Subject: Recovery vehicle for our range boats

We recover practice torpedoes and lost lengths of pipe for test ranges and harbours. Divers now sling each one, which is slow and stops at 50 m. We want a tethered underwater vehicle (ROV) in an open cage frame, with a grapple under its belly, that finds the object, settles on it, grips it and comes up with it. We need 12 a year for our own boats and two sister companies.

The objects are round, 533 to 610 mm in diameter, and weigh up to 300 kg in air. Working depth is 500 m in sea water. The vehicle must hold its place head-on in a current of 1.5 knots. The grapple should go from open to shut within 12 s. It must keep its grip if power fails, and a diver or the deck crew must then be able to free the load by hand.

The boats already have a winch rated at 1,000 kg and 500 m of 21 mm armoured umbilical with two power cores, good for 40 A, an earth core and two single-mode fibres. The supply gives 500 V DC at the vehicle; plan on 14.8 kW in rated running. Everything electrical outside must be IP68.

Ready to dive, the vehicle may weigh 600 kg in air. To fit the hangar it may be 1,900 mm long, 1,700 mm wide with the grapple fully open, and 2,300 mm high. It should stand on deck without a cradle.

We aim at €150,000 a vehicle without the surface equipment, and have no more than €10,000 for tooling. Our workshop and its regular suppliers cover castings, welding, plastics and composites, machining, rubber, printing, sheet and tube work, coatings, electronics and marine components. Our own fitters will service the vehicle on board, so they must be able to change a thruster or open the electronics with hand tools.

## Design

**What the sea and the load ask**

- Depth: 1,025 × 9.81 × 500 = 5.0 MPa.
- Lift: (510 + 300) kg × 9.81 = 7.9 kN. I design for the winch's 10 kN.
- Current: 1.5 knots on a front of about 1.4 × 2.0 m, with a drag factor of 1.2, gives ½ × 1,025 × 0.77² × 2.8 × 1.2 = 1.0 kN.
- Umbilical: 500 m × 21 mm in the same current gives ½ × 1,025 × 0.77² × 10.5 × 1.2 = 3.8 kN, about half of it on the vehicle.

**1. Let the winch lift and the thrusters steer.** Four vertical thrusters of 650 N, canted 15°, give 2.5 kN. A 300 kg load weighs 2.9 kN in air, so thrusters alone can't bring it aboard. The armoured umbilical therefore ends in a bolted termination between two lift lugs, above the middle of the cage.

**2. Stack the vehicle in tiers.** From the top come foam, an open bay for thrusters and electronics, side floats, and the grapple. Buoyancy high and metal low keep it upright. A flat vehicle with the grapple at its bow would pitch when it picks up 300 kg.

**3. Weld the cage from aluminium sections.** The same sections in steel weigh 2.9 times as much and need about four times the foam to float them. A moulded frame would use up the tooling money at 12 a year. The box sections are 6061-T6 with 6 mm walls. The two top ties carry the 10 kN: taken as simple beams of 550 mm span, they see 688 N m / 17,900 mm³ = 38 MPa, against about 115 MPa beside a weld.

**4. Use syntactic foam for 500 m.** At 360 kg/m³, an estimated 0.357 m³ lifts 0.357 × (1,025 − 360) = 237 kg. The blocks are routed, so they need no mould. Four lead blocks of 2.6 kg trim the vehicle.

**Gripping a round load and keeping it**

**5. Two jaws whose tines pass each other.** Jaws that meet tip to tip must be long enough to close under the largest pipe, and then hold the smaller one loosely. Here the near jaw's tines stand at ±328 and ±628 mm and the far jaw's at ±452 and ±734 mm, with at least 30 mm between faces. The centre ribs close over the load, so it can't float up out of the tines.

**6. Electric screw cylinders, not hydraulics.** Hydraulics need a pump, valves and a reservoir, and a leak loosens the grip. A Tr20x4 screw has a lead angle of 4°, below the friction angle of about 6.5°, so it holds without power. An 8 mm key in the lid turns the gears by hand and moves the rod 4 mm a turn.

**7. Size the jaw drive on the 610 mm pipe.**
- Need: half the weight, pressed outward by the sloping tine, opens each jaw with 1,130 N m. The rod's lever is 184 mm there, so it needs 6.1 kN. The 533 mm torpedo needs 5.8 kN.
- Motor and screw: 20 N m × 0.95 × 0.38 × 2π / 4 mm = 11.3 kN, rated at 10 kN with a peak of 14 kN.
- Speed: the 150 mm stroke at 16 mm/s takes 9.4 s.
- Bearings: 10 kN on one 7203 with 40° contact gives (11 / 5.7)³ = 7 million turns, or some 90,000 full cycles.
- Structure: at 14 kN the 16 mm pins see 35 MPa in double shear, but bending governs. The trunnion pin sees 14 kN × (28 + 2 × 10 + 4 × 1) mm / 8 / 402 mm³ = 226 MPa and the rod pin 187 MPa; annealed 316 yields at about 205 MPa. Both need a stronger stainless steel before release.
- Jaw moment: the lever falls from 239 mm fully open to 152 mm fully shut, so the rated moment falls from 2,390 to 1,520 N m.

**8. Brace the hangers fore and aft.** If a jaw snags while all four level thrusters push at their peak, each of its two hangers takes 4 × 1,083 × cos 17° / 2 = 2.07 kN. If its upright arm takes all of that, a bare 15 mm hanger sees about 150 MPa beside its weld, so each gets a gusset.

**Moving in a current**

**9. Eight equal thrusters.** Two vertical ones would lift, but couldn't control both roll and pitch. The four level ones are toed in 17° and give 4 × 650 × cos 17° = 2.5 kN ahead at most, as two always run in reverse. At 45° from the same places the ducts of a pair would meet on the centre plane. The price is only 760 N sideways.

Each direct-drive motor gives 12 N m at 1,200 rpm. Two 6004 bearings in the nose take the thrust. The 260 mm propeller runs 3 mm inside its duct.

**Keeping 5 MPa out**

**10. Oil where things turn, air where electronics sit.** A dry thruster would put 5 MPa across its shaft seal. Filled with oil behind a sprung bladder, it has 0.2 to 0.35 bar. The actuators share a 0.5 l compensator: two rods displace 2 × 106 ml.

The drives and boards need air, so they share one can of 172 mm outside diameter. Its hoop stress is 50 MPa at the saddle grooves, where the wall is 9 mm; 6061-T6 yields at 240 MPa. A long tube of that wall would buckle at 2.2 × 69,000 × (9 / 159)³ = 28 MPa. The 40 mm caps see 1.24 × 5.0 × (76 / 40)² = 22 MPa, some three times that at a port. A 12 mm tray and two rails wedged on the wall lead the heat to the sea.

**Bought parts.** Motors, gearboxes, bearings, seals, screws, drives, connectors, cameras, lamps, sonar, altimeter, compensator, umbilical termination and anodes.

**Leads and hoses.** Yellow leads run from the aft cap in two bundles along the posts to thrusters and actuators. Green leads run from the fore cap to the sensors. The jaw leads and oil hoses hang in loops that follow the swing. Straps bond the can, cage, carrier and jaws.

**How it is made, at 12 a year**

- Cage and carrier: sawn, bent or laser-cut stock, welded in jigs. Hinge seats are bored in line after welding, because weld shrinkage would misalign them.
- Jaws: laser-cut plates on 50 mm tubes. Pin holes are reamed after welding.
- Pods, can and actuators: turned and milled 6061, hard anodised, with seal faces reached from few set-ups.
- Shafts, pins and rods: turned 316.
- Bushes, glands, ducts and saddles: machined acetal.
- Propellers: the only castings, in A356, because their twisted blades are slow to mill. One form and its mirror image serve all eight.
- Floats: routed and painted.
- Actuator gears: 42CrMo4, hobbed and induction-hardened.

**Order of assembly**

1. Weld and bore the structures; paint the cage.
2. Build, fill and bleed the thrusters; build the actuators.
3. Fit the deck plates, bolt the carrier under the deck with four M16, hang and shim the jaws, and pin the actuators.
4. Fit the sensors and clamp in the thrusters.
5. Close and vacuum-test the can, then slide it in over the stern.
6. Fit leads and straps, then the floats. Fill the actuators with oil and trim in water.

For service, two band clamps and one plug free a level thruster. A vertical one leaves upward, so its half of the top float, held by four bolts, comes off first. It lies 1.8 m up, in two loose layers of about 0.056 m³ × 360 kg/m³ = 20 kg each, which two fitters on a platform lift off one after the other. The can slides out over the stern, and its fore cap then comes off with its inner leads still plugged in.

**Check against the brief**

| Target | Verdict |
|---|---|
| 533 to 610 mm, 300 kg | Drive force met: 6.1 kN needed, 10 kN rated; stronger pins needed (7); the jaws' strength and a load gripped off its centre to be tested |
| Finds the object, settles on it | Sonar, cameras and altimeter fitted; on hard ground the tines touch before the yokes reach the load, so working them under it is to be tested |
| Shut within 12 s | Met: 9.4 s |
| Grip without power, release by hand | Screw locks by calculation; both to be tested |
| 500 m, IP68 | Can strength met; seals to be tested; 500 m of umbilical reaches a little less deep: is that enough, or will you buy a longer one? |
| 1.5 knots head-on | Missed at full depth if the current runs all the way down: 2.5 kN against 1.0 + 1.9 = 2.9 kN. A clump weight on the umbilical must leave its drag to the boat, and has to be sized within the winch's rating; reversed thrust and umbilical drag to be tested |
| Winch 1,000 kg | Met in still water: about 810 kg with load. At 500 m the load leaves 700 kg for the umbilical: does yours weigh under 1.4 kg/m in water? Missed in a swell until a shock absorber at the sheave is worked out; snatch then to be tested |
| 500 V, 14.8 kW | Met: 8 × 3.3 + 2 × 1.4 + 0.5 = 29.7 A; the control board holds peaks under 36 A of the umbilical's 40 A |
| 600 kg | About 510 kg estimated; to be weighed |
| 1,900 × 1,700 × 2,300 mm | Met: 1,702 long over the guard ring, about 1,515 wide fully open, 2,035 high standing and about 2,075 with the tines hanging plumb |
| Stands without cradle | Met on a level deck, on open jaws: 2.5 kN × 270 / 226 = 3.0 kN on each locked rod, rated at 10 kN; lash it in a seaway |
| Thruster and can by hand tools | Met; a vertical thruster also takes two fitters, to lift off half the top float in layers of about 20 kg |
| €150,000, tooling €10,000 | Not costed; stock sections, routed foam and castings for the propellers only serve it |

A weak spot that I accept:
- Side thrust is low, so the pilot must turn the vehicle into the current.

Besides the pins (7), two stay open:
- The acetal hinge bushes see 9 kN / (25 × 14.5 mm) = 25 MPa at peak rod thrust, and their wear needs a test.
- The duct struts' thin studs reach an estimated 200 MPa at peak thrust, hardly under the yield of annealed 316. They need a thicker waist or stronger steel, then a fatigue test in reversing thrust.

One I don't accept: snatch in a swell has only the margin between 7.9 and 10 kN, and an overload could drop vehicle and load on the crew. A shock absorber at the boat's sheave must hold the pull under 10 kN; its stroke and swell limit have to be worked out. The model that follows has neither this absorber nor the clump weight; both must be settled before its release.

design.py (build123d, millimetres) builds the pieces and their assembly, and ends with product, the parts list, where each made piece names the folder of its shop programs. Its other words: bodies: what moves as one, the first standing still; joins: how the copies of a body hold; joints: a tree, each at 0 in the pose drawn; stops: copies that meet at the end of a range; loops: pins that close a linkage; couples: gears, screws, belts and cables; cables: drawn only; order: each copy with the way it comes from, and how far; show: about six seconds of the product at work; yearly: how many are made in a year; spec: the ratings, loads, sizes and flows of such a product; drives: what moves each axis; tools: tool points with their payload; balances: it walks, flies, swims or balances. Part 1 of 5:

FILE: design.py
"""Tethered salvage ROV with a belly grapple: welded cage, eight thrusters, two jaws on electric screw cylinders."""

from functools import cache
from math import acos, atan, atan2, cos, degrees, hypot, pi, radians, sin, sqrt, tan

from build123d import *


SIDES = (-1, 1)  # in y: near, far; in x: bow, stern
CORNERS = [(sx, sy) for sx in SIDES for sy in SIDES]
UP, DOWN = (0, 0, 1), (0, 0, -1)
ON_FLOOR = (Align.CENTER, Align.CENTER, Align.MIN)
HANGING = (Align.CENTER, Align.CENTER, Align.MAX)
PITCH = {3: 0.5, 4: 0.7, 5: 0.8, 6: 1, 8: 1.25, 10: 1.5, 12: 1.75, 16: 2}
CLEAR = {3: 3.4, 4: 4.5, 5: 5.5, 6: 6.6, 8: 9, 12: 13.5, 16: 17.5}
LEAD_IN = 0.5
EDGE_BREAK = 0.5  # on the cut edges that a hand meets
SPIGOT_PLAY = 0.14  # the hard anodising of spigot and bore takes 0.06 of it
PIN_SHIM, ROD_SHIM = 1, 2  # rings on the pins, picked to suit the width of the welded forks

# Cage
LENGTH, WIDTH = 1700, 840
TOP_Z, RAIL, SECTION_R, CORNER_CUT = 1765, 45, 4, 35
WALL = 6  # the cage hangs 810 kg, vehicle and load, from its lift lugs
RAIL_Y, RAIL_X, FLOAT_Z = (WIDTH - RAIL) / 2, (LENGTH - RAIL) / 2, TOP_Z + RAIL
RAIL_MITRE = 22.5
SIDE_RAIL, END_RAIL, CORNER_RAIL = (n - RAIL * tan(radians(RAIL_MITRE)) for n in (LENGTH - 2 * CORNER_CUT, WIDTH - 2 * CORNER_CUT, CORNER_CUT * sqrt(2)))
BEAM, POST_X, POST_Y, OUTER_BEAM_X = 80, 315, 140, 720
TOP_BEAM, TIE = WIDTH - 2 * RAIL, 2 * POST_X - BEAM
RING_Z, RING_D, RING_BEND, RING_X, RING_Y = 1243, 42, 126, 830, RAIL_Y
DECK_BEAM_H, COPE_SHORT = 40, 11
DECK_TOP, DECK_UNDER = RING_Z + DECK_BEAM_H / 2, RING_Z - DECK_BEAM_H / 2
DECK_BEAM, POST = 2 * (RING_Y - COPE_SHORT), TOP_Z - DECK_TOP
GUARD_X, GUARD_LEAN = 675, 10
GUARD = (TOP_Z - RING_Z) / cos(radians(GUARD_LEAN))
DRAIN = 8  # box sections and posts flood from below and vent at the top, the guard ring is welded shut
BEARER_W, BEARER_T, BEARER_X, BEARER = 40, 12, (385, 680), 2 * RING_Y - RING_D
DECK_T, DECK_GAP, DECK_SCREW_Y = 10, 3, (-340, 0, 340)
DECK_Z = RING_Z + BEARER_T / 2
DECK_WINDOW, DECK_WINDOW_X = (220, 320, 40), 532
LUG_T, LUG_EYE_AT, LUG_R, LUG_EYE = 12, (50, 215), 45, 32  # each of the two takes a 3.25 t bow shackle
TETHER_W, TETHER_BOLTS, TETHER_TOP = 52, (30, 80), 265  # the umbilical's armour ends between the two lugs
TETHER_BLOCK, TETHER_SHIM = (44, 100), 2  # a laminate shim of 1 to 3 on each side takes up what the welded lugs stray, and parts the stainless block from them
LUG_GAP = TETHER_W + 2 * TETHER_SHIM
GEAR_RAIL_W, GEAR_RAIL_T, GEAR_RAIL = 70, 12, LENGTH - 2 * RAIL
GEAR_RAIL_Z = TOP_Z - GEAR_RAIL_T
TAB_T, TAB_W, TAB_H, TAB_HOLES = 8, 24, 78, (32, 65)

SPLIT, CROWN_R, SEAM = 3, 45, 3
BASE_LAYER, CROWN_LAYER = 107, 118
BOW_SLOPE, STERN_SLOPE, CREST_R = (560, 7), (300, 1.5), 400  # where it begins, degrees
WELL_Y, WELL = 203, (334, 314)
LIFT_WELL = (240, 220, 30)  # with room to draw the shackle's pin
FLOAT_BOLTS = [(160, -POST_Y), (160, POST_Y), (OUTER_BEAM_X, -280), (OUTER_BEAM_X, 280)]
FLOAT_SEAT, FLOAT_RECESS = 72, 52
SIDE_FLOAT, SIDE_FLOAT_R = (750, 232, 196), 25
SIDE_FLOAT_X, SIDE_FLOAT_Y, SIDE_FLOAT_Z = 457, 510, 1100
SIDE_RECESS_D, SIDE_RECESS, SIDE_RECESS_R, FLOAT_KEY, FLOAT_PLAY = 56, 30, 6, 6, 1

# Grapple carrier
CARRIER, CARRIER_H, CARRIER_WALL, CARRIER_Y, CARRIER_L = 50, 70, 8, 280, 1080
CARRIER_BOLT_X, SLEEVE_D, SLEEVE_WALL, SLEEVE_PROUD = 304, 28, 7, 6
SLEEVE_WELD = SLEEVE_D + 5  # each sleeve's upper weld lies in a chamfer and is dressed flush
CARRIER_UNDER, CARRIER_TOP = DECK_UNDER - CARRIER_H, DECK_UNDER - 5
HANGER_T, HANGER_BOSS, HANGER_LIP, HANGER_KNEE = 15, 42, 12, (261, 975)
GUSSET_T, GUSSET_W, GUSSET_TOE, GUSSET_TOP, GUSSET_FOOT = 10, 90, 8, 1205, 985  # a jaw snagged at peak thrust moves its hangers 0.9 and stresses them to 80 MPa at most
BORING_WAY = 44  # the boring bar for the hinge seats passes the yokes here
FLOAT_PLATE, FLOAT_PLATE_R = (80, 178, 15), 12
YOKE_T, YOKE_GAP, YOKE_EAR, YOKE_BRIDGE = 10, 30, 26, 20
LANDING_Z, LANDING_END, YOKE_WINDOW, YOKE_WINDOW_Z = 835, (200, 805), (170, 150, 30), 1045  # the yokes end in a vee that lands on the load
CLEAT, CLEAT_AT, CLEAT_SCREWS = (44, 32, 3), (-57, 1178), [(sx * 15, sy * 9) for sx, sy in CORNERS]
HOSE_D, HOSE_BORE = 12, 8  # a rod's 11 ml/s of ISO VG 22 oil lose 0.2 bar in it at 4 C, of the compensator's 1 bar
# With its foam, oil and leads the vehicle weighs 510 kg and displaces 501 l: 10 kg of lead leave it 3 kg light in the sea, its buoyancy about 160 over its weight
TRIM, TRIM_X, TRIM_BOLTS, TRIM_SEAT = (185, 60, 22), 165, (-70, 70), 12
BOND_ON_HANGER, BOND_ON_TINE, BOND_ON_BEARER, BOND_ON_RAIL, BOND_ON_CAP = [(0, 1170), (204, 1100)], (238, 963), 75, 668, (0, 74)  # lugs of the bonding straps
# A jaw's strap, 190 long, loops inboard over the hinge and bends on 29 or more through the whole swing; its lugs reach past the plates' edges
STRAP_LUG_TURNS, STRAP_LOOP = (195, 105), [(23, 158, 1083), (9, 146, 1059), (-5, 160, 1035), (-8, 187, 1020), (-5, 215, 1005)]  # on hanger and tine; x from the tine's face
ANODE, ANODE_AT = (40, 100, 20), (150, 1180)

# Jaws: points are (distance from the middle plane, height) as the vehicle stands
HINGE, HINGE_PIN, BUSH_D, BUSH_FLANGE = (200, 950), 25, 32, 44
HINGE_SHIM, HINGE_PLAY = 5, 0.3  # faced to between 1 and 9, the shims take up what the welded jaw and carrier stray
PLATE_T, TINE_W, RIB_W = 10, 76, 168
NEAR_TINES, FAR_TINES = (328, 628), (452, 734)
NEAR_TUBE, FAR_TUBE = 2 * NEAR_TINES[1] + TINE_W, 2 * FAR_TINES[1] + TINE_W
TUBE_D, TUBE_WALL, RUNG_D, THREAD_ON = 50, 8, 25, 0.4
TUBES = [(338, 866), (590, 613), (636, 355)]
RUNGS = [(485, 752), (643, 487), (590, 180), (470, 20)]
TINE_BACK = [(492, 835), (628, 680), (690, 427), (663, 243), (592, 112)]
TINE_BELLY = [(510, 122), (566, 228), (586, 350), (578, 470), (520, 637), (388, 767)]
KEEPER = (430, 520)  # the ribs' belly closes over the load and clamps it down on the tines
RIB_BACK, RIB_BELLY = [(505, 815), (570, 750), (651, 608), (691, 450)], [KEEPER, TINE_BELLY[-1]]
HEAD_R, TIP_R, RIB_END_R, KNEE_R = 50, 20, 42, 60
WINDOW_END, WINDOW_HALF, WINDOW_R = 30, 26, 6
PANELS, PANEL_L, PANEL_T = [((560, 743), (639, 609)), ((643, 600), (680, 454))], 150, 4
TRUNNION, ROD_PIN, PIN_D = (365, 1175), (500, 752), 16
RAM_NOW = hypot(ROD_PIN[0] - TRUNNION[0], ROD_PIN[1] - TRUNNION[1])
RAM_LEAN = degrees(atan2(ROD_PIN[0] - TRUNNION[0], TRUNNION[1] - ROD_PIN[1]))
EYE_W, EYE_R, EYE_L, EYE_SHANK, JAM_NUT = 21, 21, 31, 57, 8
WEB_GAP, WEB_HEAD, WEB_FOOT = EYE_W + 1, 18, 33  # two webs carry the rod's pin on the middle tube, behind the panel
SPACER_L = (RIB_W - 4 * PLATE_T - WEB_GAP) / 2 - 0.5

# Jaw actuator: z runs from the trunnion toward the rod, the motor lies at +y
RAM_SHORT, STROKE = 411, 150
RAM_OUT = RAM_NOW - RAM_SHORT
MODULE, TEETH, GEAR_W, GEAR_Z, GEAR_BORE, KEY = 2, 34, 12, 55, 14, 5
MOTOR_Y = MODULE * TEETH
CASE_W, CASE_R, LID_Z, LID_T, CASE_END = 88, 16, 32, 13, 109
LID_PILOT, LID_PLAY, LID_GROOVE = 3, 0.1, 3.2  # the lid is bolted down on metal; its seal lies in a groove round the pilot
CASE_Z, CASE_L = LID_Z + LID_T, CASE_W + MOTOR_Y
LUG_W, LUG_BOSS, LUG_BORE = YOKE_GAP - 2, 20, 20
GEAR_ROOM_D, GEAR_WAIST_R, GEAR_FLOOR, THRUST_Z, THRUST, MOTOR_Z = 76, 8, 69, 75, (17, 40, 12), 79
BARREL_Z, BARREL_END, BARREL_D, BARREL_BORE, BARREL_PCD = THRUST_Z + 2 * THRUST[2], 350, 64, 36, 52
BARREL_BODY, BARREL_SHOULDERS = (CASE_W, 66), (CASE_END + 1, 315)
NUT_ROOM, SCREW_TIP = 26, 39
HAND_SEAL, HAND_FLANGE, HAND_PCD, HAND_SOCKET, HAND_HOLLOW, HAND_DOWEL = (16, 28, 7), 48, 34, 8, (19, 7.5), (5, 16)  # the hand drive, flush with the lid
OIL_THREAD, OIL_ELBOW, OIL_ELBOW_TURN = 14, (13, 26), 15  # M14x1.5; the hose's height over the case, and where it leaves
LID_SCREWS = [(x, y) for x in (-35, 35) for y in (-35, MOTOR_Y / 2, MOTOR_Y + 35)]
COLLAR_END, NUT_L, NUT_NOSE, SCREW_END = 105, 40, 16, 300
ROD_D, ROD_BORE, ROD_THREAD, ROD_DEPTH = 30, 24.5, 26, 170
ROD_Z = COLLAR_END + NUT_L
ROD_L, ROD_NECK, ROD_FLATS, ROD_VENT_Z = RAM_SHORT - EYE_L - ROD_Z, (27, 8), 24, 24
STOP_Z, STOP_BORE, GLAND_Z, GLAND_T, WIPER = ROD_Z + STROKE, 32, 320, 18, (40, 7)
MOTOR_D, MOTOR_L, MOTOR_PCD, MOTOR_PILOT = 56, 212, 42, 28
BOX, BOX_WALL, BOX_L, BOX_CAP_T, BOX_SPIGOT, TIE_OFFSET = 65, 4, 202, 26, 5, 23
BOX_PILOT, BOX_PLAY, BOX_LAND, BOX_GASKET, BOX_GROOVE, LEAD_ROOM = 2, 0.3, 1, 2, 1.5, (44, 8)  # the box stops on a metal land round each gasket
BOX_Z = CASE_END - BOX_PILOT
BOX_CAP_Z, BOX_FLOOR = BOX_Z + BOX_L, BOX_Z - BOX_GROOVE
MOTOR_EARTH = (-14, 0, MOTOR_Z + MOTOR_L)
TIE_SCREWS = [(sx * TIE_OFFSET, sy * TIE_OFFSET) for sx, sy in CORNERS]

# Thruster: z runs from the tail to the propeller
LEVEL_TAIL, LEVEL_TOE = (362, 322, 1425), 17
LIFT_TAIL, LIFT_CANT = (490, 300, 1553), 15
POD_D, POD_BORE, DOME_L, DOME_R, DOME_PCD, DOME_SEAT = 100, 90, 28, 25, 86, 20
TUBE_Z, NOSE_Z, SPIGOT, SCREW_IN, SEAL_IN = 85, 255, 22, 7, 17
MOUTH_D, MOUTH_L = 91.5, 11.5  # wider than the O-rings, which so pass the screw holes untouched
BLADDER_D, BLADDER_RIM, BLADDER_T, DOME_PILOT = 62, 76, 1.6, 2
PISTON_D, PISTON_L, PISTON_WALL, DOME_FLOOR, SPRING_SEAT = 54, 12, 3, 8, (25, 6)
PISTON_TRAVEL, STOP_POST, STOP_COLLAR, WEB_BORE, BLEED_Z = 10, 16, (28, 3), 25, 290
TAIL_ROOM, TAIL_WEB, WIRE_R = 68, 82, 28
FLAT_R, FLAT_Z, PLUG_Z, FILL_Z, PORT, PORT_PITCH = 47, (30, 82), 44, 70, 16, 1.5
STATOR_Z, STATOR_L, STATOR_SEAT, STATOR_STOP, ROTOR_D, ROTOR_BORE = 125, 90, 89, 86, 52, 25
REAR_BEARING, FRONT_BEARING = (15, 32, 9), (20, 42, 12)
RETAINER, RETAINER_PCD, CIRCLIP = (36, 78, 4), 64, (19, 24.2, 1.2)
REAR_Z, RETAINER_Z = TUBE_Z + SPIGOT - REAR_BEARING[2], NOSE_Z - SPIGOT
FRONT_Z = RETAINER_Z + RETAINER[2]
CIRCLIP_Z = FRONT_Z + 2 * FRONT_BEARING[2]
SEAL_Z, SEAL_D, SEAL_HEAD, SEAL_SEAT = CIRCLIP_Z + CIRCLIP[2], 35, 24, 8
CONE_Z, NOSE_D, NOSE_END = (262, 305), 60, 348
HUB_Z, HUB_L, PROP_SEAT, DRIVE_PIN, DRIVE_PIN_IN, SHAFT_THREAD = 351, 60, 16, (5, 35), 7, 18
HUB_D, HUB_END_D = 56, 46  # the hub is parallel under the blades, so that its wax leaves the die
HUB_LAND, BLADE_EDGE, PIN_SLOT = 8, 1.8, (DRIVE_PIN[1] + 6, DRIVE_PIN[0] + 0.3, DRIVE_PIN_IN + DRIVE_PIN[0] / 2 + 0.5)
PROP_D, BLADES, PROP_PITCH, BLADE_Z = 260, 4, 200, HUB_L / 2  # takes 12 N m and gives 650 N at 1200 rpm
BLADE = [(20, 46, 23), (29, 52, 15), (40, 62, 10.5), (55, 76, 8.5), (75, 91, 7), (95, 104, 5.5), (115, 113, 4.5), (135, 120, 3.5)]  # radius, chord, thickness; the root flares, but its last radius into the hub is not drawn
CONE_NUT_L, WAVE_SPRING, POD_EARTH = 40, 1, (-5, 22, TAIL_WEB)
DUCT_Z, DUCT_L, DUCT_D, DUCT_EXIT_D, THROAT = 325, 130, 298, 286, 266
STRUT_Z, STRUT_D, STRUT_SOCKET, STRUT_NECK, STRUT_STUD = 338, 10, 2, (2.6, 8.6), 18.5  # the stud draws it down on the cone of its socket, which takes the bending
STRUT_THREAD, STRUT_PITCH, STRUT_WAIST = 8, 1, 6.6  # the long waist keeps the stud tight as the thrust reverses
BAND_W, BAND_T, BAND_DROP, SADDLE_W, SADDLE_LAND, SADDLE_WINDOW = 12, 0.8, 20, 70, 3, (32, 19, 9)
GROOVE_Z, GROOVE_W, GROOVE_DEPTH, PEG = 132, 6.4, 2, (6, 16)  # under the first band; a peg or tooth in it takes the thrust
PEDESTAL_Z, PEDESTAL_L, PEDESTAL_DOWELS = 172, 150, (-45, 45)
PEDESTAL_BANDS = (GROOVE_Z - PEDESTAL_Z, 48)
PEDESTAL_H = LEVEL_TAIL[2] - DECK_Z - DECK_T
DOWEL_D, DOWEL_L, DOWEL_Z = 14, SADDLE_W - 2, 20
CHEEK_T, CHEEK_GAP, LIFT_BANDS, PAD, STEP_D, STEPS = 5, 32, (GROOVE_Z, 175), (85, RAIL, 4), 8, [(360, 1697), (380, 1717)]

# Electronics can
CAN_Z, CAN_X, CAN_L, CAN_D, CAN_BORE, CAN_WAIST = 1595, 575, 450, 172, 152, 150  # the heat rails lie on the waist and pass the seal lands untouched
CAP_D, CAP_T, CAP_SPIGOT, CAP_PCD, CAP_SEALS, PORT_PCD = 180, 20, 20, 162, (6, 13), 112
CAN_SADDLE_X, CAN_SADDLE_L = (200, 500), 70
TRAY_T, TRAY_Z, TRAY_U, TRAY_L, TRAY_W, TRAY_SLOT, TRAY_SLOT_U = 12, -9, 24, 400, 140, (24, 9), 117  # u runs forward from the aft cap
TRAY_UNDER, TRAY_SCREWS, FOOT_T, FOOT, FOOT_SCREW_U = TRAY_Z - TRAY_T, [(-12, -35), (12, -35)], 2, (44, 44, 22), 36
EAR_Y, DRIVE, CONTACTOR, FUSES, CONVERTER, MULTIPLEXER = 51, (58, 88, 26), (50, 88, 44), (25, 88, 44), (80, 88, 14), (70, 88, 16)
TOP_DRIVES, UNDER_DRIVES, CONTACTOR_U, FUSES_U, CONVERTER_U, MULTIPLEXER_U = (138, 200, 262), (82, 152), 53, 94, 248, 335
PRECHARGE, PRECHARGE_U = (22, 88, 26), 194
HEAT_RAIL_U, HEAT_RAIL_L, HEAT_RAIL_Y, HEAT_RAIL_H, CAN_EARTH = 200, 330, 57, 24, (0, 30, -CAP_SPIGOT)
REBATE = 2  # each heat rail butts on the shoulder of a rebate in the tray
HEAT_RAIL_Z = TRAY_UNDER + REBATE
HEAT_RAIL_R, HEAT_RAIL_SCREWS = CAN_WAIST / 2 - 0.02, [(75 * k, HEAT_RAIL_Y + 6) for k in range(-2, 3)]
ARCH_U, ARCH_T, ARCH_FOOT, ARCH_Y, ARCH_TOP, WEDGE_LOCK = (169, 231), 12, 12, 52, 64, (110, 10)
BOARD, BOARD_U, BOARD_HOLES, STANDOFF = (100, 100, 1.6), 348, [(sx * 44, sy * 44) for sx, sy in CORNERS], 8
BOARD_PLUGS = {"supply": (30, -40), "uplink": (7, -40), "drives": (-15, -40), "contactor": (-31, -40), "inboard": (-40, -10), "precharge": (-40, 25.5), "cameras": (11.5, -2),
               "brakes": (27, 35.5), "lamps": (8, 35.5), "sonar": (-11, 35.5), "altimeter": (-29, 35.5)}

# Sensors
CAMERA_D, CAMERA_L, CAMERA_Z, LAMP_D, LAMP_L, LAMP_OFFSET = 60, 125, 1720, 28, 70, 85
HOLDER_T, HOLDER_RING, HOLDER_PLAY, HOLDER_SCREW_X = 20, 12, 0.2, -50
SONAR_X, SONAR_FOOT, COMPENSATOR_FEET, COMPENSATOR_Z = -713, 64, (-230, -60), 1706
ALTIMETER_Y, ALTIMETER_Z, ALTIMETER_EARS, ALTIMETER_FEET, GRAPPLE_CAMERA_Z = -150, 1185, 34, (0, -100), 920
JUNCTION_GLANDS, JUNCTION_GLAND_Z = [(21, -40), (-21, -46)], 74  # power, fibres

# Leads and their clips; a clip is (bore, distance from its screw)
LEAD_D, CLIP_T, BUNDLE_CLIP, LEAD_CLIP, LEAD_CLIP_AT = 9, 1.6, (28, 22), (10, 14), (506, 1175)
BUNDLE = [(-POST_X, 1692), (-170, 1710), (0, 1700), (156, 1692), (POST_X, 1668), (470, 1658)]  # x, z of the yellow bundle
BUNDLE_Y = POST_Y + BEAM / 2 + CLIP_T + BUNDLE_CLIP[0] / 2
BUNDLE_CLIPS, TIES = BUNDLE[::4], BUNDLE[1:4:2]
LANES = [(-5, 5), (5, -5), (3, -13), (-5, -7), (-13, -1), (6, 6), (0, 13)]  # y, z in the bundle: four thrusters, jaw, power, fibres
FORK, TAIL_TIE = (392, 212, 1606), (625, 170, 1612)  # the leads are tied where they part to the thrusters, and beside the aft cap
SENSOR_CLIP, HOSE_CLIP, RISER_CLIP_Z = (18, 18), (25, 21), 1460  # on the posts' inboard faces


# ---------------------------------------------------------------- sketches and holes

def polar(r, angle):
    return r * cos(radians(angle)), r * sin(radians(angle))


def circle_of(pcd, count, start=0):
    return [polar(pcd / 2, start + 360 * k / count) for k in range(count)]


def along(at, z_dir, x_dir=None):
    return Location(Plane(origin=at, x_dir=x_dir, z_dir=z_dir))


def outline(points, plane=Plane.XY):
    """A closed sketch through points; a third number rounds that corner."""
    with BuildSketch() as sketch:
        Polygon(*[p[:2] for p in points], align=None)
        for x, y, radius in (p for p in points if len(p) == 3):
            fillet(sketch.vertices().sort_by_distance((x, y, 0))[0], radius)
    return plane * sketch.sketch


def half_section(points):
    """The section of a turned piece, as (radius, z)."""
    return outline(points, Plane.XZ)


def seal_groove(radius, z, cord, outward=False):
    """Corners of an O-ring groove, with z rising: 20% squeeze, 75% fill."""
    floor, half = radius + (0.8 if outward else -0.8) * cord, round(0.68 * cord, 1)
    return [(radius, z - half), (floor, z - half), (floor, z + half), (radius, z + half)]


def peg_groove(radius, z):
    """Corners of the groove under a band clamp, with z rising."""
    floor, half = radius - GROOVE_DEPTH, GROOVE_W / 2
    return [(radius, z - half), (floor, z - half), (floor, z + half), (radius, z + half)]


def tangent(point, centre, radius, side):
    """Where a line from the point touches the circle."""
    dx, dy = point[0] - centre[0], point[1] - centre[1]
    x, y = polar(radius, degrees(atan2(dy, dx) + side * acos(radius / hypot(dx, dy))))
    return centre[0] + x, centre[1] + y


def lozenge(a, radius_a, b, radius_b):
    """Two circles and their common tangents."""
    toward, turn = degrees(atan2(b[1] - a[1], b[0] - a[0])), degrees(acos((radius_a - radius_b) / hypot(b[0] - a[0], b[1] - a[1])))
    on = lambda centre, radius, angle: Vector(centre) + Vector(polar(radius, toward + angle))
    with BuildSketch() as sketch:
        with BuildLine():
            first = ThreePointArc(on(a, radius_a, turn), on(a, radius_a, 180), on(a, radius_a, -turn))
            second = ThreePointArc(on(b, radius_b, -turn), on(b, radius_b, 0), on(b, radius_b, turn))
            Line(first @ 1, second @ 0)
            Line(second @ 1, first @ 0)
        make_face()
    return sketch.sketch


def plain(at, way, d, depth, **more):
    return {"at": tuple(at), "along": tuple(way), "d": d, "depth": depth, **more}


def tapped(at, way, size, length, pitch=None, depth=None):
    step = pitch or PITCH[size]
    return plain(at, way, round(size - step + 0.01, 1), depth or round(length + 2 * step + 0.3 * size, 1), tap=size, tap_depth=length, **({"pitch": pitch} if pitch else {}))


def tapped_through(at, way, size, thickness, pitch=None):
    return tapped(at, way, size, thickness + 2.5 * (pitch or PITCH[size]), pitch, depth=thickness + size + 3)


def drill(holes):
    """Cuts a table of holes into the piece in hand; depth is that of the drill's point."""
    for h in holes:
        r, depth = h.get("ream", h["d"]) / 2, h["depth"]
        side = [(r, -1)]
        if "tap" in h:
            side = [(h["tap"] / 2, -1), (h["tap"] / 2, h["tap_depth"]), (r, h["tap_depth"])]
        if "countersink" in h:
            side = [(h["countersink"] / 2, -1), (h["countersink"] / 2, 0), (side[0][0], h["countersink"] / 2 - side[0][0]), *side[1:]]
        if "counterbore" in h:
            side = [(h["counterbore"][0] / 2, -1), (h["counterbore"][0] / 2, h["counterbore"][1]), (r, h["counterbore"][1])]
        place = along(h["at"], h["along"])
        revolve(place * half_section([(0, -1), *side, (r, depth - 0.6 * r), (0, depth)]), Axis(h["at"], h["along"]), mode=Mode.SUBTRACT)


def break_edges(piece, axis=Axis.Z):
    """Chamfers all edges of the two faces that end the piece in hand along that axis."""
    ends = piece.faces().filter_by(axis).sort_by(axis)
    chamfer(ends[0].edges() + ends[-1].edges(), EDGE_BREAK)


def radial(angle, radius, z):
    """A point on a round piece and the way into it."""
    return (*polar(radius, angle), z), (*polar(-1, angle), 0)


# ---------------------------------------------------------------- cage

def box_tube(width, height, wall, length, holes=(), mitre=0, radius=SECTION_R):
    """Box section along x; mitred ends leave the -y side the longer."""
    with BuildPart() as tube:
        with BuildSketch(Plane.YZ):
            RectangleRounded(width, height, radius)
            Rectangle(width - 2 * wall, height - 2 * wall, mode=Mode.SUBTRACT)
        extrude(amount=length / 2 + width, both=True)
        lean = width / 2 * tan(radians(mitre))
        ends = [(-length / 2 - lean, -width / 2), (length / 2 + lean, -width / 2), (length / 2 - lean, width / 2), (-length / 2 + lean, width / 2)]
        extrude(outline(ends), amount=height, both=True, mode=Mode.INTERSECT)
        drill(holes)
    return tube.part


def drains(places, width, height):
    """A hole in the floor, and a vent under the ceiling in the +y side."""
    return [h for x in places for h in (plain((x, 0, -height / 2), UP, DRAIN, 10), plain((x, width / 2, (height - DRAIN - 1) / 2 - WALL), (0, -1, 0), DRAIN, 10))]


def cross_holes(places, height, d, y=0, **more):
    return [plain((x, y, height / 2), DOWN, d, height + 12, **more) for x in places]


SIDE_RAIL_HOLES = drains((-620, 620), RAIL, RAIL)
END_RAIL_HOLES = drains((-300, 300), RAIL, RAIL)
TOP_BEAM_HOLES = cross_holes([y for x, y in FLOAT_BOLTS[2:]], RAIL, CLEAR[12]) + drains((-340, 340), BEAM, RAIL)
TOP_TIE_HOLES = cross_holes((-FLOAT_BOLTS[0][0], FLOAT_BOLTS[0][0]), RAIL, CLEAR[12]) + drains((-220, 220), BEAM, RAIL)
POST_HOLES = [plain((s * (POST / 2 - 15), -BEAM / 2, 0), (0, 1, 0), DRAIN, 10) for s in SIDES]  # +x is up, +y outboard
POST_HOLES += [tapped_through((RISER_CLIP_Z - DECK_TOP - POST / 2, -BEAM / 2, 0), (0, 1, 0), 4, WALL)]
POST_HOLES += [tapped_through((z - BUNDLE_CLIP[1] - DECK_TOP - POST / 2, BEAM / 2, 0), (0, -1, 0), 4, WALL) for _, z in BUNDLE_CLIPS]
DECK_BEAM_HOLES = cross_holes((-CARRIER_Y, CARRIER_Y), DECK_BEAM_H, SLEEVE_D + THREAD_ON, POST_X - CARRIER_BOLT_X, countersink=SLEEVE_WELD) + drains([0], BEAM, DECK_BEAM_H)
DECK_TIE_HOLES = drains((-220, 220), BEAM, DECK_BEAM_H)
CARRIER_HOLES = cross_holes((-CARRIER_BOLT_X, CARRIER_BOLT_X), CARRIER_H, SLEEVE_D + THREAD_ON, countersink=SLEEVE_WELD)
CARRIER_HOLES += [tapped_through((s * LEAD_CLIP_AT[0], -CARRIER / 2, LEAD_CLIP_AT[1] - CARRIER_UNDER - CARRIER_H / 2), (0, 1, 0), 4, CARRIER_WALL) for s in SIDES]
CARRIER_HOLES += [tapped_through((CLEAT_AT[0] + x, CARRIER / 2, CLEAT_AT[1] + z - CARRIER_UNDER - CARRIER_H / 2), (0, -1, 0), 5, CARRIER_WALL) for x, z in CLEAT_SCREWS]
CARRIER_HOLES += [tapped_through((s * TRIM_X + x, -CARRIER / 2, 0), (0, 1, 0), 8, CARRIER_WALL) for s in SIDES for x in TRIM_BOLTS]
DECK_SLEEVE, CARRIER_SLEEVE = DECK_BEAM_H, CARRIER_H + SLEEVE_PROUD
GUARD_HOLES = [plain(*radial(180, RING_D / 2, z), DRAIN, 10) for z in (60, GUARD - 50)]
BEARER_HOLES = [tapped_through((y, 0, BEARER_T), DOWN, 6, BEARER_T) for y in (*DECK_SCREW_Y, BOND_ON_BEARER)]
GEAR_RAIL_BOLTS = [*CAN_SADDLE_X, *COMPENSATOR_FEET]
GEAR_RAIL_HOLES = [plain((x, 0, GEAR_RAIL_T), DOWN, CLEAR[8], GEAR_RAIL_T + 5) for x in GEAR_RAIL_BOLTS]
GEAR_RAIL_HOLES += [tapped_through((x, 0, GEAR_RAIL_T), DOWN, 6, GEAR_RAIL_T) for x in (SONAR_X - SONAR_FOOT, SONAR_X + SONAR_FOOT, BOND_ON_RAIL)]
TAB_TAPS = [tapped_through((0, -z, TAB_T), DOWN, 6, TAB_T) for z in TAB_HOLES]


def make_side_rail():
    return box_tube(RAIL, RAIL, WALL, SIDE_RAIL, SIDE_RAIL_HOLES, RAIL_MITRE)


def make_end_rail():
    return box_tube(RAIL, RAIL, WALL, END_RAIL, END_RAIL_HOLES, RAIL_MITRE)


def make_corner_rail():
    return box_tube(RAIL, RAIL, WALL, CORNER_RAIL, mitre=RAIL_MITRE)


def make_top_beam():
    """Both sawn ends are welded all round to the side rails."""
    return box_tube(BEAM, RAIL, WALL, TOP_BEAM, TOP_BEAM_HOLES)


def make_top_tie():
    return box_tube(BEAM, RAIL, WALL, TIE, TOP_TIE_HOLES)


def make_main_post():
    return box_tube(BEAM, BEAM, WALL, POST, POST_HOLES)


def make_deck_tie():
    return box_tube(BEAM, DECK_BEAM_H, WALL, TIE, DECK_TIE_HOLES)


def make_deck_beam():
    with BuildPart() as beam:
        add(box_tube(BEAM, DECK_BEAM_H, WALL, DECK_BEAM, DECK_BEAM_HOLES))
        with BuildSketch(Plane.XZ), Locations((-RING_Y, 0), (RING_Y, 0)):
            Circle(RING_D / 2)
        extrude(amount=BEAM, both=True, mode=Mode.SUBTRACT)  # coped to the guard ring
    return beam.part


def make_guard_ring():
    """One half; the two are butt-welded at the middle of the sides."""
    with BuildPart() as ring:
        with BuildLine() as path:
            FilletPolyline((0, -RING_Y), (RING_X, -RING_Y), (RING_X, RING_Y), (0, RING_Y), radius=RING_BEND)
        with BuildSketch(Plane.YZ), Locations((-RING_Y, 0)):
            Circle(RING_D / 2)
            Circle(RING_D / 2 - WALL, mode=Mode.SUBTRACT)
        sweep(path=path.line)
    return ring.part


def make_guard_post():
    """Along z from the ring's centre line; the ring and the rail cross it at its lean."""
    with BuildPart() as post:
        with BuildSketch():
            Circle(RING_D / 2)
            Circle(RING_D / 2 - WALL, mode=Mode.SUBTRACT)
        extrude(amount=GUARD + RING_D)
        level = Plane.XY.rotated((0, -GUARD_LEAN, 0))
        split(bisect_by=level.offset(TOP_Z - RING_Z), keep=Keep.BOTTOM)
        split(bisect_by=level.offset(COPE_SHORT), keep=Keep.TOP)
        with Locations(level):
            Cylinder(RING_D / 2, 2 * RING_D, rotation=(0, 90, 0), mode=Mode.SUBTRACT)
        drill(GUARD_HOLES)
    return post.part


def flat_bar(length, width, thickness, holes=()):
    with BuildPart() as bar:
        Box(length, width, thickness, align=ON_FLOOR)
        drill(holes)
    return bar.part


def round_bar(d, length, wall=0, holes=()):
    with BuildPart() as bar:
        with BuildSketch():
            Circle(d / 2)
            if wall:
                Circle(d / 2 - wall, mode=Mode.SUBTRACT)
        extrude(amount=length / 2, both=True)
        drill(holes)
    return bar.part


def bolt_way(length):
    """Drilled through a sleeve after welding, from one template for cage and carrier."""
    return cross_holes([0], length, CLEAR[16])


def make_deck_sleeve():
    """Welded through the beam, so that the carrier's bolt can't crush it."""
    return round_bar(SLEEVE_D, DECK_SLEEVE, SLEEVE_WALL, bolt_way(DECK_SLEEVE))


def make_deck_bearer():
    return flat_bar(BEARER, BEARER_W, BEARER_T, BEARER_HOLES)


def make_equipment_rail():
    with BuildPart() as rail:
        Box(GEAR_RAIL, GEAR_RAIL_W, GEAR_RAIL_T, align=ON_FLOOR)
        break_edges(rail)
        drill(GEAR_RAIL_HOLES)
    return rail.part


TETHER_HOLES = [plain((0, y, LUG_T), DOWN, CLEAR[16], LUG_T + 8) for y in TETHER_BOLTS]


def make_lift_lug():
    half, eye = POST_Y - BEAM / 2, LUG_EYE_AT
    with BuildPart() as lug:
        with BuildSketch():
            add(outline([(-half, 0), (half, 0), (half, RAIL), tangent((half, RAIL), eye, LUG_R, 1), tangent((-half, RAIL), eye, LUG_R, -1), (-half, RAIL)]))
            with Locations(eye):
                Circle(LUG_R)
                Circle(LUG_EYE / 2, mode=Mode.SUBTRACT)
        extrude(amount=LUG_T)
        break_edges(lug)
        drill(TETHER_HOLES)
    return lug.part


def make_tether_shim():
    with BuildPart() as shim:
        with BuildSketch():
            with Locations((0, sum(TETHER_BOLTS) / 2)):
                RectangleRounded(*TETHER_BLOCK, 3)
            with Locations(*[(0, y) for y in TETHER_BOLTS]):
                Circle(CLEAR[16] / 2, mode=Mode.SUBTRACT)
        extrude(amount=TETHER_SHIM)
    return shim.part


def make_sensor_tab():
    with BuildPart() as tab:
        extrude(outline([(-TAB_W / 2, 0), (-TAB_W / 2, -TAB_H, 6), (TAB_W / 2, -TAB_H, 6), (TAB_W / 2, 0)]), amount=TAB_T, dir=UP)
        drill(TAB_TAPS)
    return tab.part


def on_lift_axis(s, out):
    """(y, z) of a point s along a vertical thruster and out from its axis, taken from the top rail's underside."""
    (a, b), (c, d) = polar(s, 90 + LIFT_CANT), polar(out, LIFT_CANT)
    return LIFT_TAIL[1] - RAIL_Y + a + c, LIFT_TAIL[2] - TOP_Z + b + d


def make_bracket_cheek():
    """Two of these cradle a vertical thruster; its band clamps pass through the slots."""
    cradle, top, outer = sqrt(POD_D ** 2 - CHEEK_GAP ** 2) / 2, -PAD[2], RAIL / 2 - 2
    low = on_lift_axis(LIFT_BANDS[0] - 22, cradle)
    high = (low[0] - (top - low[1]) * tan(radians(LIFT_CANT)), top)
    tip, half = sqrt((POD_D - 2 * GROOVE_DEPTH) ** 2 - CHEEK_GAP ** 2) / 2 + 0.2, PEG[0] / 2
    tooth = [on_lift_axis(GROOVE_Z + s, out) for s, out in ((half, cradle), (half, tip), (-half, tip), (-half, cradle))]
    with BuildPart() as cheek:
        with BuildSketch():
            add(outline([low, (*on_lift_axis(LIFT_BANDS[0] - 22, 85), 5), (outer, top - 11), (outer, top), high, *tooth]))
            with Locations(*[on_lift_axis(s, POD_D / 2 + BAND_DROP + CHEEK_T / 2) for s in LIFT_BANDS]):
                RectangleRounded(CHEEK_T, BAND_W + 4, 1.5, rotation=LIFT_CANT, mode=Mode.SUBTRACT)
        extrude(amount=CHEEK_T)
    return cheek.part


def make_bracket_pad():
    with BuildPart() as pad:
        with BuildSketch():
            RectangleRounded(PAD[0], PAD[1], 3)
        extrude(amount=PAD[2])
    return pad.part


def make_bracket_step():
    return round_bar(STEP_D, CHEEK_GAP)


def pedestal_bolts():
    """Where the pedestals' screws pass the stern deck plate."""
    spots = [polar(PEDESTAL_Z + x, LEVEL_TOE) for x in PEDESTAL_DOWELS]
    return [(LEVEL_TAIL[0] + dx, sy * (LEVEL_TAIL[1] - dy)) for sy in SIDES for dx, dy in spots]


DECK_HOLES = [plain((x, y, DECK_T), DOWN, CLEAR[6], DECK_T + 3) for x in BEARER_X for y in DECK_SCREW_Y]


def make_deck_plate():
    inside = RING_D / 2 + DECK_GAP
    near, end, side, corner = POST_X + BEAM / 2 + DECK_GAP, RING_X - inside, RING_Y - inside, RING_BEND - inside
    with BuildPart() as plate:
        with BuildSketch():
            add(outline([(near, -side, 4), (end, -side, corner), (end, side, corner), (near, side, 4)]))
            with Locations((DECK_WINDOW_X, 0)):
                RectangleRounded(*DECK_WINDOW, mode=Mode.SUBTRACT)
            with Locations(*pedestal_bolts()):
                Circle(CLEAR[8] / 2, mode=Mode.SUBTRACT)
        extrude(amount=DECK_T)
        break_edges(plate)
        drill(DECK_HOLES)
    return plate.part


# ---------------------------------------------------------------- floats

def float_plan():
    return outline([(SPLIT, -WIDTH / 2), (LENGTH / 2, -WIDTH / 2, CROWN_R), (LENGTH / 2, WIDTH / 2, CROWN_R), (SPLIT, WIDTH / 2)])


def float_wells():
    with BuildSketch() as wells:
        with Locations(*[(LIFT_TAIL[0], s * WELL_Y) for s in SIDES]):
            SlotOverall(*WELL, rotation=90)
        RectangleRounded(*LIFT_WELL)
    return wells.sketch


def outer_rim(face):
    return [e for e in face.outer_wire().edges() if e.center().X > SPLIT + 1]


BASE_FLOAT_HOLES = [plain((x, y, BASE_LAYER), DOWN, CLEAR[12], BASE_LAYER + 5) for x, y in FLOAT_BOLTS]
CROWN_FLOAT_HOLES = [plain((x, y, 0), UP, CLEAR[12], FLOAT_SEAT + 6) for x, y in FLOAT_BOLTS]


def make_base_float():
    with BuildPart() as layer:
        extrude(float_plan(), amount=BASE_LAYER)
        chamfer(outer_rim(layer.faces().sort_by(Axis.Z)[-1]), SEAM)
        extrude(float_wells(), amount=BASE_LAYER, mode=Mode.SUBTRACT)
        drill(BASE_FLOAT_HOLES)
    return layer.part


def crown_float(crest, slope):
    end = LENGTH / 2
    side = [(SPLIT, 0), (end, 0), (end, CROWN_LAYER - (end - crest) * tan(radians(slope))), (crest, CROWN_LAYER, CREST_R), (SPLIT, CROWN_LAYER)]
    with BuildPart() as layer:
        extrude(outline(side, Plane.XZ), amount=WIDTH / 2, both=True)
        fillet([e for e in layer.edges() if e.center().Z > 1 and e.center().X > SPLIT + 1 and (abs(e.center().Y) > 1 or e.center().X > end - 1)], CROWN_R)
        chamfer(outer_rim(layer.faces().sort_by(Axis.Z)[0]), SEAM)
        extrude(float_wells(), amount=CROWN_LAYER, mode=Mode.SUBTRACT)
        with BuildSketch(Plane.XY.offset(FLOAT_SEAT)), Locations(*FLOAT_BOLTS):
            Circle(FLOAT_RECESS / 2)
        extrude(amount=CROWN_LAYER, mode=Mode.SUBTRACT)
        drill(CROWN_FLOAT_HOLES)
    return layer.part


def make_bow_float():
    return crown_float(*BOW_SLOPE)


def make_stern_float():
    return crown_float(*STERN_SLOPE)


def make_side_float():
    """The outer face is z = 0; the slot in its back keys it on the float plate."""
    length, height, thick = SIDE_FLOAT
    with BuildPart() as block:
        Box(length, height, thick, align=HANGING)
        fillet(block.edges(), SIDE_FLOAT_R)
        Cylinder(SIDE_RECESS_D / 2, SIDE_RECESS, align=HANGING, mode=Mode.SUBTRACT)
        fillet(block.faces().sort_by(Axis.Z)[-1].inner_wires()[0].edges(), SIDE_RECESS_R)
        Cylinder(CLEAR[16] / 2, thick, align=HANGING, mode=Mode.SUBTRACT)
        with Locations((0, 0, -thick)):
            Box(FLOAT_PLATE[0] + FLOAT_PLAY, height, FLOAT_KEY, align=ON_FLOOR, mode=Mode.SUBTRACT)
    return block.part


# ---------------------------------------------------------------- grapple carrier

HANGER_TAPS = [tapped_through((-ANODE_AT[0], ANODE_AT[1] - HINGE[1], HANGER_T), DOWN, 8, HANGER_T)]
HANGER_TAPS += [tapped_through((y, z - HINGE[1], HANGER_T), DOWN, 6, HANGER_T) for y, z in BOND_ON_HANGER]
YOKE_HOLES = [plain((s * TRUNNION[0], 0, YOKE_T), DOWN, PIN_D - 0.3, YOKE_T + 9, ream=PIN_D) for s in SIDES]
ALTIMETER_SCREWS = [(s * ALTIMETER_EARS, z) for z in ALTIMETER_FEET for s in SIDES]
YOKE_HOLES += [tapped_through((ALTIMETER_Y + y, ALTIMETER_Z + z - TRUNNION[1], YOKE_T), DOWN, 6, YOKE_T) for y, z in ALTIMETER_SCREWS]


def make_hanger():
    """Joins the two carrier beams and hangs one hinge; y = 0 is the hinge's height."""
    inner, outer = CARRIER_Y - CARRIER / 2, CARRIER_Y + CARRIER / 2
    top, under, eye = CARRIER_TOP - HINGE[1], CARRIER_UNDER - HINGE[1], (HINGE[0], 0)
    lip = under - HANGER_LIP
    knee = (HANGER_KNEE[0], HANGER_KNEE[1] - HINGE[1])
    with BuildPart() as hanger:
        with BuildSketch():
            add(outline([(-outer, lip), tangent((-outer, lip), eye, HANGER_BOSS, 1), tangent(knee, eye, HANGER_BOSS, -1), (*knee, 20), (knee[0], lip, 8), (outer, lip), (outer, under),
                         (inner, under), (inner, top), (-inner, top), (-inner, under), (-outer, under)]))
            with Locations(eye):
                Circle(HANGER_BOSS)
                Circle(BUSH_D / 2, mode=Mode.SUBTRACT)
            add(outline([(-160, lip - 5, 12), (188, 35, 20), (190, lip - 5, 20)]), mode=Mode.SUBTRACT)
        extrude(amount=HANGER_T)
        break_edges(hanger)
        drill(HANGER_TAPS)
    return hanger.part


def make_gusset():
    """Lapped on the beam's inner face, with its edge x = 0 on the hanger; y = 0 is the beam's underside."""
    top, foot = GUSSET_TOP - CARRIER_UNDER, GUSSET_FOOT - CARRIER_UNDER
    with BuildPart() as gusset:
        extrude(outline([(0, foot), (GUSSET_TOE, foot, 4), (GUSSET_W, 0, 20), (GUSSET_W, top, 6), (0, top)]), amount=GUSSET_T, dir=UP)
    return gusset.part


def make_yoke():
    """Two of these cross the carrier, hold both actuators and take the touch of a landing; y = 0 is the trunnions' height."""
    inner, outer, end = CARRIER_Y - CARRIER / 2, CARRIER_Y + CARRIER / 2, TRUNNION[0] + YOKE_EAR
    top, under = CARRIER_TOP - TRUNNION[1], CARRIER_UNDER - TRUNNION[1]
    half = [(LANDING_END[0], LANDING_END[1] - TRUNNION[1], 15), (inner - 30, under - 3 * YOKE_BRIDGE, 40), (outer - 3, under - YOKE_BRIDGE, 6), (outer + 9, -YOKE_EAR),
            (end, -YOKE_EAR, YOKE_EAR), (end, top, 5), (outer, top), (outer, under), (inner, under), (inner, top)]
    with BuildPart() as yoke:
        with BuildSketch():
            add(outline([(0, LANDING_Z - TRUNNION[1], 150), *half, *[(-p[0], *p[1:]) for p in half[::-1]]]))
            with Locations((0, YOKE_WINDOW_Z - TRUNNION[1])):
                RectangleRounded(*YOKE_WINDOW, mode=Mode.SUBTRACT)
            with Locations(*[(s * (HINGE[0] + BORING_WAY / 2), HINGE[1] - TRUNNION[1]) for s in SIDES]):
                SlotCenterToCenter(BORING_WAY, BORING_WAY, mode=Mode.SUBTRACT)
        extrude(amount=YOKE_T)
        break_edges(yoke)
        drill(YOKE_HOLES)
    return yoke.part


def make_yoke_tab():
    """Holds the grapple's camera"""
    return make_sensor_tab()


def make_carrier_beam():
    return box_tube(CARRIER, CARRIER_H, CARRIER_WALL, CARRIER_L, CARRIER_HOLES, radius=CARRIER_WALL)


def make_carrier_sleeve():
    """It stands out under the beam, so that the bolt's head is clear of the hanger's weld."""
    return round_bar(SLEEVE_D, CARRIER_SLEEVE, SLEEVE_WALL, bolt_way(CARRIER_SLEEVE))


def make_float_plate():
    width, height, thick = FLOAT_PLATE
    top = CARRIER_TOP - SIDE_FLOAT_Z
    with BuildPart() as plate:
        with BuildSketch():
            with Locations((0, top - height / 2)):
                RectangleRounded(width, height, FLOAT_PLATE_R)
            Circle(CLEAR[16] / 2, mode=Mode.SUBTRACT)
        extrude(amount=thick)
    return plate.part


# ---------------------------------------------------------------- jaws

def from_hinge(points, *radius):
    return [(y - HINGE[0], z - HINGE[1], *radius) for y, z in points]


def jaw_blade(head, head_r, back, belly, end, end_r):
    """A jaw plate's outline: a round head, the back, a round end, and the belly; with the tubes' holes."""
    (head, end), back, belly = from_hinge([head, end]), from_hinge(back, KNEE_R), from_hinge(belly, KNEE_R)
    with BuildSketch() as blade:
        add(outline([tangent(back[0], head, head_r, 1), head, tangent(belly[-1], head, head_r, -1), *belly[::-1],
                     tangent(belly[0], end, end_r, 1), end, tangent(back[-1], end, end_r, -1), *back[::-1]]))
        for centre, radius in ((head, head_r), (end, end_r)):
            with Locations(centre):
                Circle(radius)
        with Locations(*from_hinge(TUBES)):
            Circle((TUBE_D + THREAD_ON) / 2, mode=Mode.SUBTRACT)
    return blade.sketch

def tine_cutouts():
    """Rung holes, and a triangular window between each tube and the rungs beside it."""
    chain = from_hinge([p for pair in zip(TUBES, RUNGS) for p in pair])
    with BuildSketch() as cuts:
        with Locations(*from_hinge(RUNGS)):
            Circle((RUNG_D + THREAD_ON) / 2)
        for (ax, ay), (bx, by) in zip(chain, chain[1:]):
            half = hypot(bx - ax, by - ay) / 2 - WINDOW_END
            place = Pos((ax + bx) / 2, (ay + by) / 2) * Rot(0, 0, degrees(atan2(by - ay, bx - ax)))
            add(place * outline([(-half, WINDOW_HALF, WINDOW_R), (0, -WINDOW_HALF, WINDOW_R), (half, WINDOW_HALF, WINDOW_R)]))
    return cuts.sketch


HINGE_HOLE = [plain((0, 0, PLATE_T), DOWN, HINGE_PIN - 0.4, PLATE_T + 12, ream=HINGE_PIN)]
TINE_TAP = [tapped_through((*from_hinge([BOND_ON_TINE])[0], PLATE_T), DOWN, 6, PLATE_T)]
ROD_PIN_HOLE = [plain((*from_hinge([ROD_PIN])[0], PLATE_T), DOWN, PIN_D - 0.3, PLATE_T + 9, ream=PIN_D)]


def make_outer_tine():
    with BuildPart() as plate:
        extrude(jaw_blade(TUBES[0], HEAD_R, TINE_BACK, TINE_BELLY, RUNGS[-1], TIP_R), amount=PLATE_T, dir=UP)
        extrude(tine_cutouts(), amount=PLATE_T, dir=UP, mode=Mode.SUBTRACT)
    return plate.part


def make_inner_tine():
    with BuildPart() as plate:  # it runs on up to the hinge
        extrude(jaw_blade(HINGE, HANGER_BOSS, [(360, 914), *TINE_BACK], TINE_BELLY, RUNGS[-1], TIP_R), amount=PLATE_T, dir=UP)
        extrude(tine_cutouts(), amount=PLATE_T, dir=UP, mode=Mode.SUBTRACT)
        drill(HINGE_HOLE + TINE_TAP)
    return plate.part


def make_rib_plate():
    with BuildPart() as plate:
        extrude(jaw_blade(TUBES[0], HEAD_R, RIB_BACK, RIB_BELLY, TUBES[2], RIB_END_R), amount=PLATE_T, dir=UP)
        break_edges(plate)
        drill(ROD_PIN_HOLE)
    return plate.part


def make_rod_web():
    head, foot = from_hinge([ROD_PIN, TUBES[1]])
    with BuildPart() as web:
        with BuildSketch():
            add(lozenge(foot, WEB_FOOT, head, WEB_HEAD))
            with Locations(foot):
                Circle((TUBE_D + THREAD_ON) / 2, mode=Mode.SUBTRACT)
        extrude(amount=PLATE_T, dir=UP)
        drill(ROD_PIN_HOLE)
    return web.part


def make_rib_panel():
    return flat_bar(RIB_W - 2 * PLATE_T, PANEL_L, PANEL_T)


def jaw_tube(length):
    with BuildPart() as tube:
        add(round_bar(TUBE_D, length, TUBE_WALL))
        break_edges(tube)
    return tube.part


def make_near_tube():
    return jaw_tube(NEAR_TUBE)


def make_far_tube():
    return jaw_tube(FAR_TUBE)


def make_rung():
    return round_bar(RUNG_D, TINE_W)


def turned(points, holes=()):
    with BuildPart() as piece:
        revolve(half_section(points), Axis.Z)
        drill(holes)
    return piece.part


def headed_pin(d, grip, head, thread, stud):
    """The head's underside is z = 0; a land centres the washer, which the nut draws on the shoulder, and the pin turns in its bushes."""
    r, root, land = (d - 0.06) / 2, thread / 2 - 0.65 * PITCH[thread], grip + WASHER_LAND
    neck, end = land + 2 * PITCH[thread], grip + stud
    return [(0, -8), (head / 2 - 1, -8), (head / 2, -7), (head / 2, 0), (r, 0), (r, grip - 1), (r - 0.4, grip), (thread / 2, grip), (thread / 2, land), (root, land), (root, neck),
            (thread / 2, neck), (thread / 2, end - 1.5), (thread / 2 - 1.5, end), (0, end)]


HINGE_STACK, TRUNNION_STACK = TINE_W + PIN_SHIM, YOKE_GAP + 2 * YOKE_T + PIN_SHIM
HINGE_GRIP, HINGE_STUD, TRUNNION_GRIP, TRUNNION_STUD, WASHER_LAND = HINGE_STACK - 0.2, 26, TRUNNION_STACK - 0.2, 19, 1.5
TRUNNION_THREAD, TRUNNION_WASHER = 10, (10.5, 25, 4)  # 20 N m press the washer on 93 mm2 of shoulder with 107 MPa
PIN_FLATS = {"hinge": (38, 32), "trunnion": (26, 22)}  # head, across flats


def pin_with_flats(points, head, flats):
    with BuildPart() as pin:
        revolve(half_section(points), Axis.Z)
        with Locations(*[(0, s * (flats / 2 + 5), -2) for s in SIDES]):
            Box(head, 10, 8, align=HANGING, mode=Mode.SUBTRACT)
    return pin.part


def make_hinge_pin():
    return pin_with_flats(headed_pin(HINGE_PIN, HINGE_GRIP, PIN_FLATS["hinge"][0], 16, HINGE_STUD), *PIN_FLATS["hinge"])


def make_trunnion_pin():
    return pin_with_flats(headed_pin(PIN_D, TRUNNION_GRIP, PIN_FLATS["trunnion"][0], TRUNNION_THREAD, TRUNNION_STUD), *PIN_FLATS["trunnion"])


CLIP_Z = RIB_W + ROD_SHIM + 5.2
CLIP_HOLE = [plain((PIN_D / 2, 0, CLIP_Z), (-1, 0, 0), 4.2, PIN_D + 3)]
PULLER_TAP = tapped((0, 0, -7), UP, 8, 11)  # for an eye bolt or a slide hammer


def make_rod_pin():
    r, end = (PIN_D - 0.06) / 2, RIB_W + ROD_SHIM + 14
    return turned([(0, -7), (13, -7), (14, -6), (14, 0), (r, 0), (r, end - 2), (r - 1.2, end), (0, end)], [PULLER_TAP, *CLIP_HOLE])


def make_hinge_bush():
    """Flange and shim fill the room between hanger and tine plate; z = 0 bears on the hanger."""
    flange, sleeve = (TINE_W - 2 * PLATE_T - HANGER_T) / 2 - HINGE_SHIM - HINGE_PLAY, HANGER_T / 2 - 0.25
    bore, seat = HINGE_PIN / 2 + 0.125, BUSH_D / 2 + 0.045  # the bore closes by 0.1 in the press, and the acetal swells in water
    return turned([(bore, -sleeve), (seat - LEAD_IN, -sleeve), (seat, 1 - sleeve), (seat, 0), (BUSH_FLANGE / 2, 0), (BUSH_FLANGE / 2, flange - 1),
                   (BUSH_FLANGE / 2 - 1, flange), (bore + LEAD_IN, flange), (bore, flange - LEAD_IN)])


def make_hinge_shim():
    bore, r = HINGE_PIN / 2 + 0.2, BUSH_FLANGE / 2
    return turned([(bore, 0), (r, 0), (r, HINGE_SHIM - LEAD_IN), (r - LEAD_IN, HINGE_SHIM), (bore + LEAD_IN, HINGE_SHIM), (bore, HINGE_SHIM - LEAD_IN)])


def make_rod_spacer():
    bore = PIN_D / 2 + 0.15
    return turned([(bore, 0), (WEB_HEAD, 0), (24, SPACER_L - 22), (24, SPACER_L - 1), (23, SPACER_L), (bore + LEAD_IN, SPACER_L), (bore, SPACER_L - LEAD_IN)])


# ---------------------------------------------------------------- jaw actuator

def case_plan():
    with BuildSketch() as plan, Locations((0, MOTOR_Y / 2)):
        RectangleRounded(CASE_W, CASE_L, CASE_R)
    return plan.sketch


def box_plan(inset=0):
    """The motor box's outline, or one so far inside it."""
    with BuildSketch() as plan:
        RectangleRounded(BOX - 2 * inset, BOX - 2 * inset, BOX_WALL - inset if inset < BOX_WALL else 1)
    return plan.sketch


def gear_room(grow=0):
    """The room round both gears, or an outline so far outside it."""
    r, reach = GEAR_ROOM_D / 2 + grow, GEAR_ROOM_D / 2 + GEAR_WAIST_R
    x, y = polar(r, 90 - degrees(acos(MOTOR_Y / 2 / reach)))
    waist = sqrt(reach ** 2 - (MOTOR_Y / 2) ** 2) - GEAR_WAIST_R + grow
    with BuildSketch() as room:
        with BuildLine():
            ThreePointArc((-x, y), (0, -r), (x, y))
            ThreePointArc((x, y), (waist, MOTOR_Y / 2), (x, MOTOR_Y - y))
            ThreePointArc((x, MOTOR_Y - y), (0, MOTOR_Y + r), (-x, MOTOR_Y - y))
            ThreePointArc((-x, MOTOR_Y - y), (-waist, MOTOR_Y / 2), (-x, y))
        make_face()
    return room.sketch


LID_SEATS = [("room for the screw's nut", 0, NUT_ROOM, SCREW_TIP - 1), ("room for the hand drive", MOTOR_Y, HAND_FLANGE + 2, CASE_Z - 1),
             ("seal seat", MOTOR_Y, HAND_SEAL[1], CASE_Z - 1 - HAND_SEAL[2])]  # y, diameter, floor
CASE_SEATS = [("pilot for the barrel", 0, BARREL_D, BARREL_Z), ("bearing seat", 0, THRUST[1], THRUST_Z), ("way for the gear's hub", 0, 33, GEAR_FLOOR),
              ("room for the gearmotor", MOTOR_Y, MOTOR_D + 0.5, MOTOR_Z), ("pilot for the gearmotor", MOTOR_Y, MOTOR_PILOT, GEAR_FLOOR)]  # y, diameter, floor
BARREL_SCREWS = circle_of(BARREL_PCD, 4, 45)
MOTOR_SCREWS = [(x, MOTOR_Y + y) for x, y in circle_of(MOTOR_PCD, 4, 45)]
HEAD_ROOM = (10, 5.5)  # counterbore of an M5 cap screw
OIL_PORT_AT = (CASE_W / 2, 51, (CASE_Z + GEAR_FLOOR) / 2)
OIL_PORT = [tapped(OIL_PORT_AT, (-1, 0, 0), OIL_THREAD, 19, PORT_PITCH, depth=27)]
CASE_GEAR_SIDE = [tapped((x, y, CASE_Z), UP, 6, 14) for x, y in LID_SCREWS]
CASE_GEAR_SIDE += [plain((x, y, GEAR_FLOOR), UP, CLEAR[5], BARREL_Z - GEAR_FLOOR + 3, counterbore=HEAD_ROOM) for x, y in BARREL_SCREWS]
CASE_GEAR_SIDE += [plain((x, y, GEAR_FLOOR), UP, CLEAR[5], MOTOR_Z - GEAR_FLOOR + 3, counterbore=HEAD_ROOM) for x, y in MOTOR_SCREWS]
CASE_BARREL_SIDE = [tapped((x, MOTOR_Y + y, BOX_FLOOR), DOWN, 4, 13) for x, y in TIE_SCREWS]
OIL_WAY = [plain((26.3, MOTOR_Y + 17, BOX_FLOOR), DOWN, 4, BOX_FLOOR - GEAR_FLOOR + 3)]  # lets the oil into the motor box, which would cave in if it were dry
LID_HOLES = [plain((x, y, CASE_Z), DOWN, CLEAR[6], LID_T + 3) for x, y in LID_SCREWS] + [plain((0, MOTOR_Y, LID_SEATS[2][3]), DOWN, HAND_SEAL[0] + 0.6, 11)]
HAND_SCREWS, HAND_DOWELS = circle_of(HAND_PCD, 2, 45), circle_of(HAND_PCD, 2, 135)
HAND_HOLES = [plain((x, y, CASE_Z), UP, CLEAR[5], GEAR_Z - CASE_Z + 3, countersink=11.8) for x, y in HAND_SCREWS]
HAND_HOLES += [plain((x, y, CASE_Z), UP, HAND_DOWEL[0] - 0.2, GEAR_Z - CASE_Z + 5, ream=HAND_DOWEL[0]) for x, y in HAND_DOWELS]
SOCKET_PILOT = plain((0, 0, LID_Z), UP, HAND_SOCKET + 0.2, HAND_SOCKET + 4)
GEAR_HOLES = [tapped_through((x, y, 0), UP, 5, GEAR_W) for x, y in HAND_SCREWS]  # on the screw's gear they take a puller
GEAR_HOLES += [plain((x, y, 0), UP, HAND_DOWEL[0] - 0.2, GEAR_W + 5, ream=HAND_DOWEL[0] + 0.05) for x, y in HAND_DOWELS]
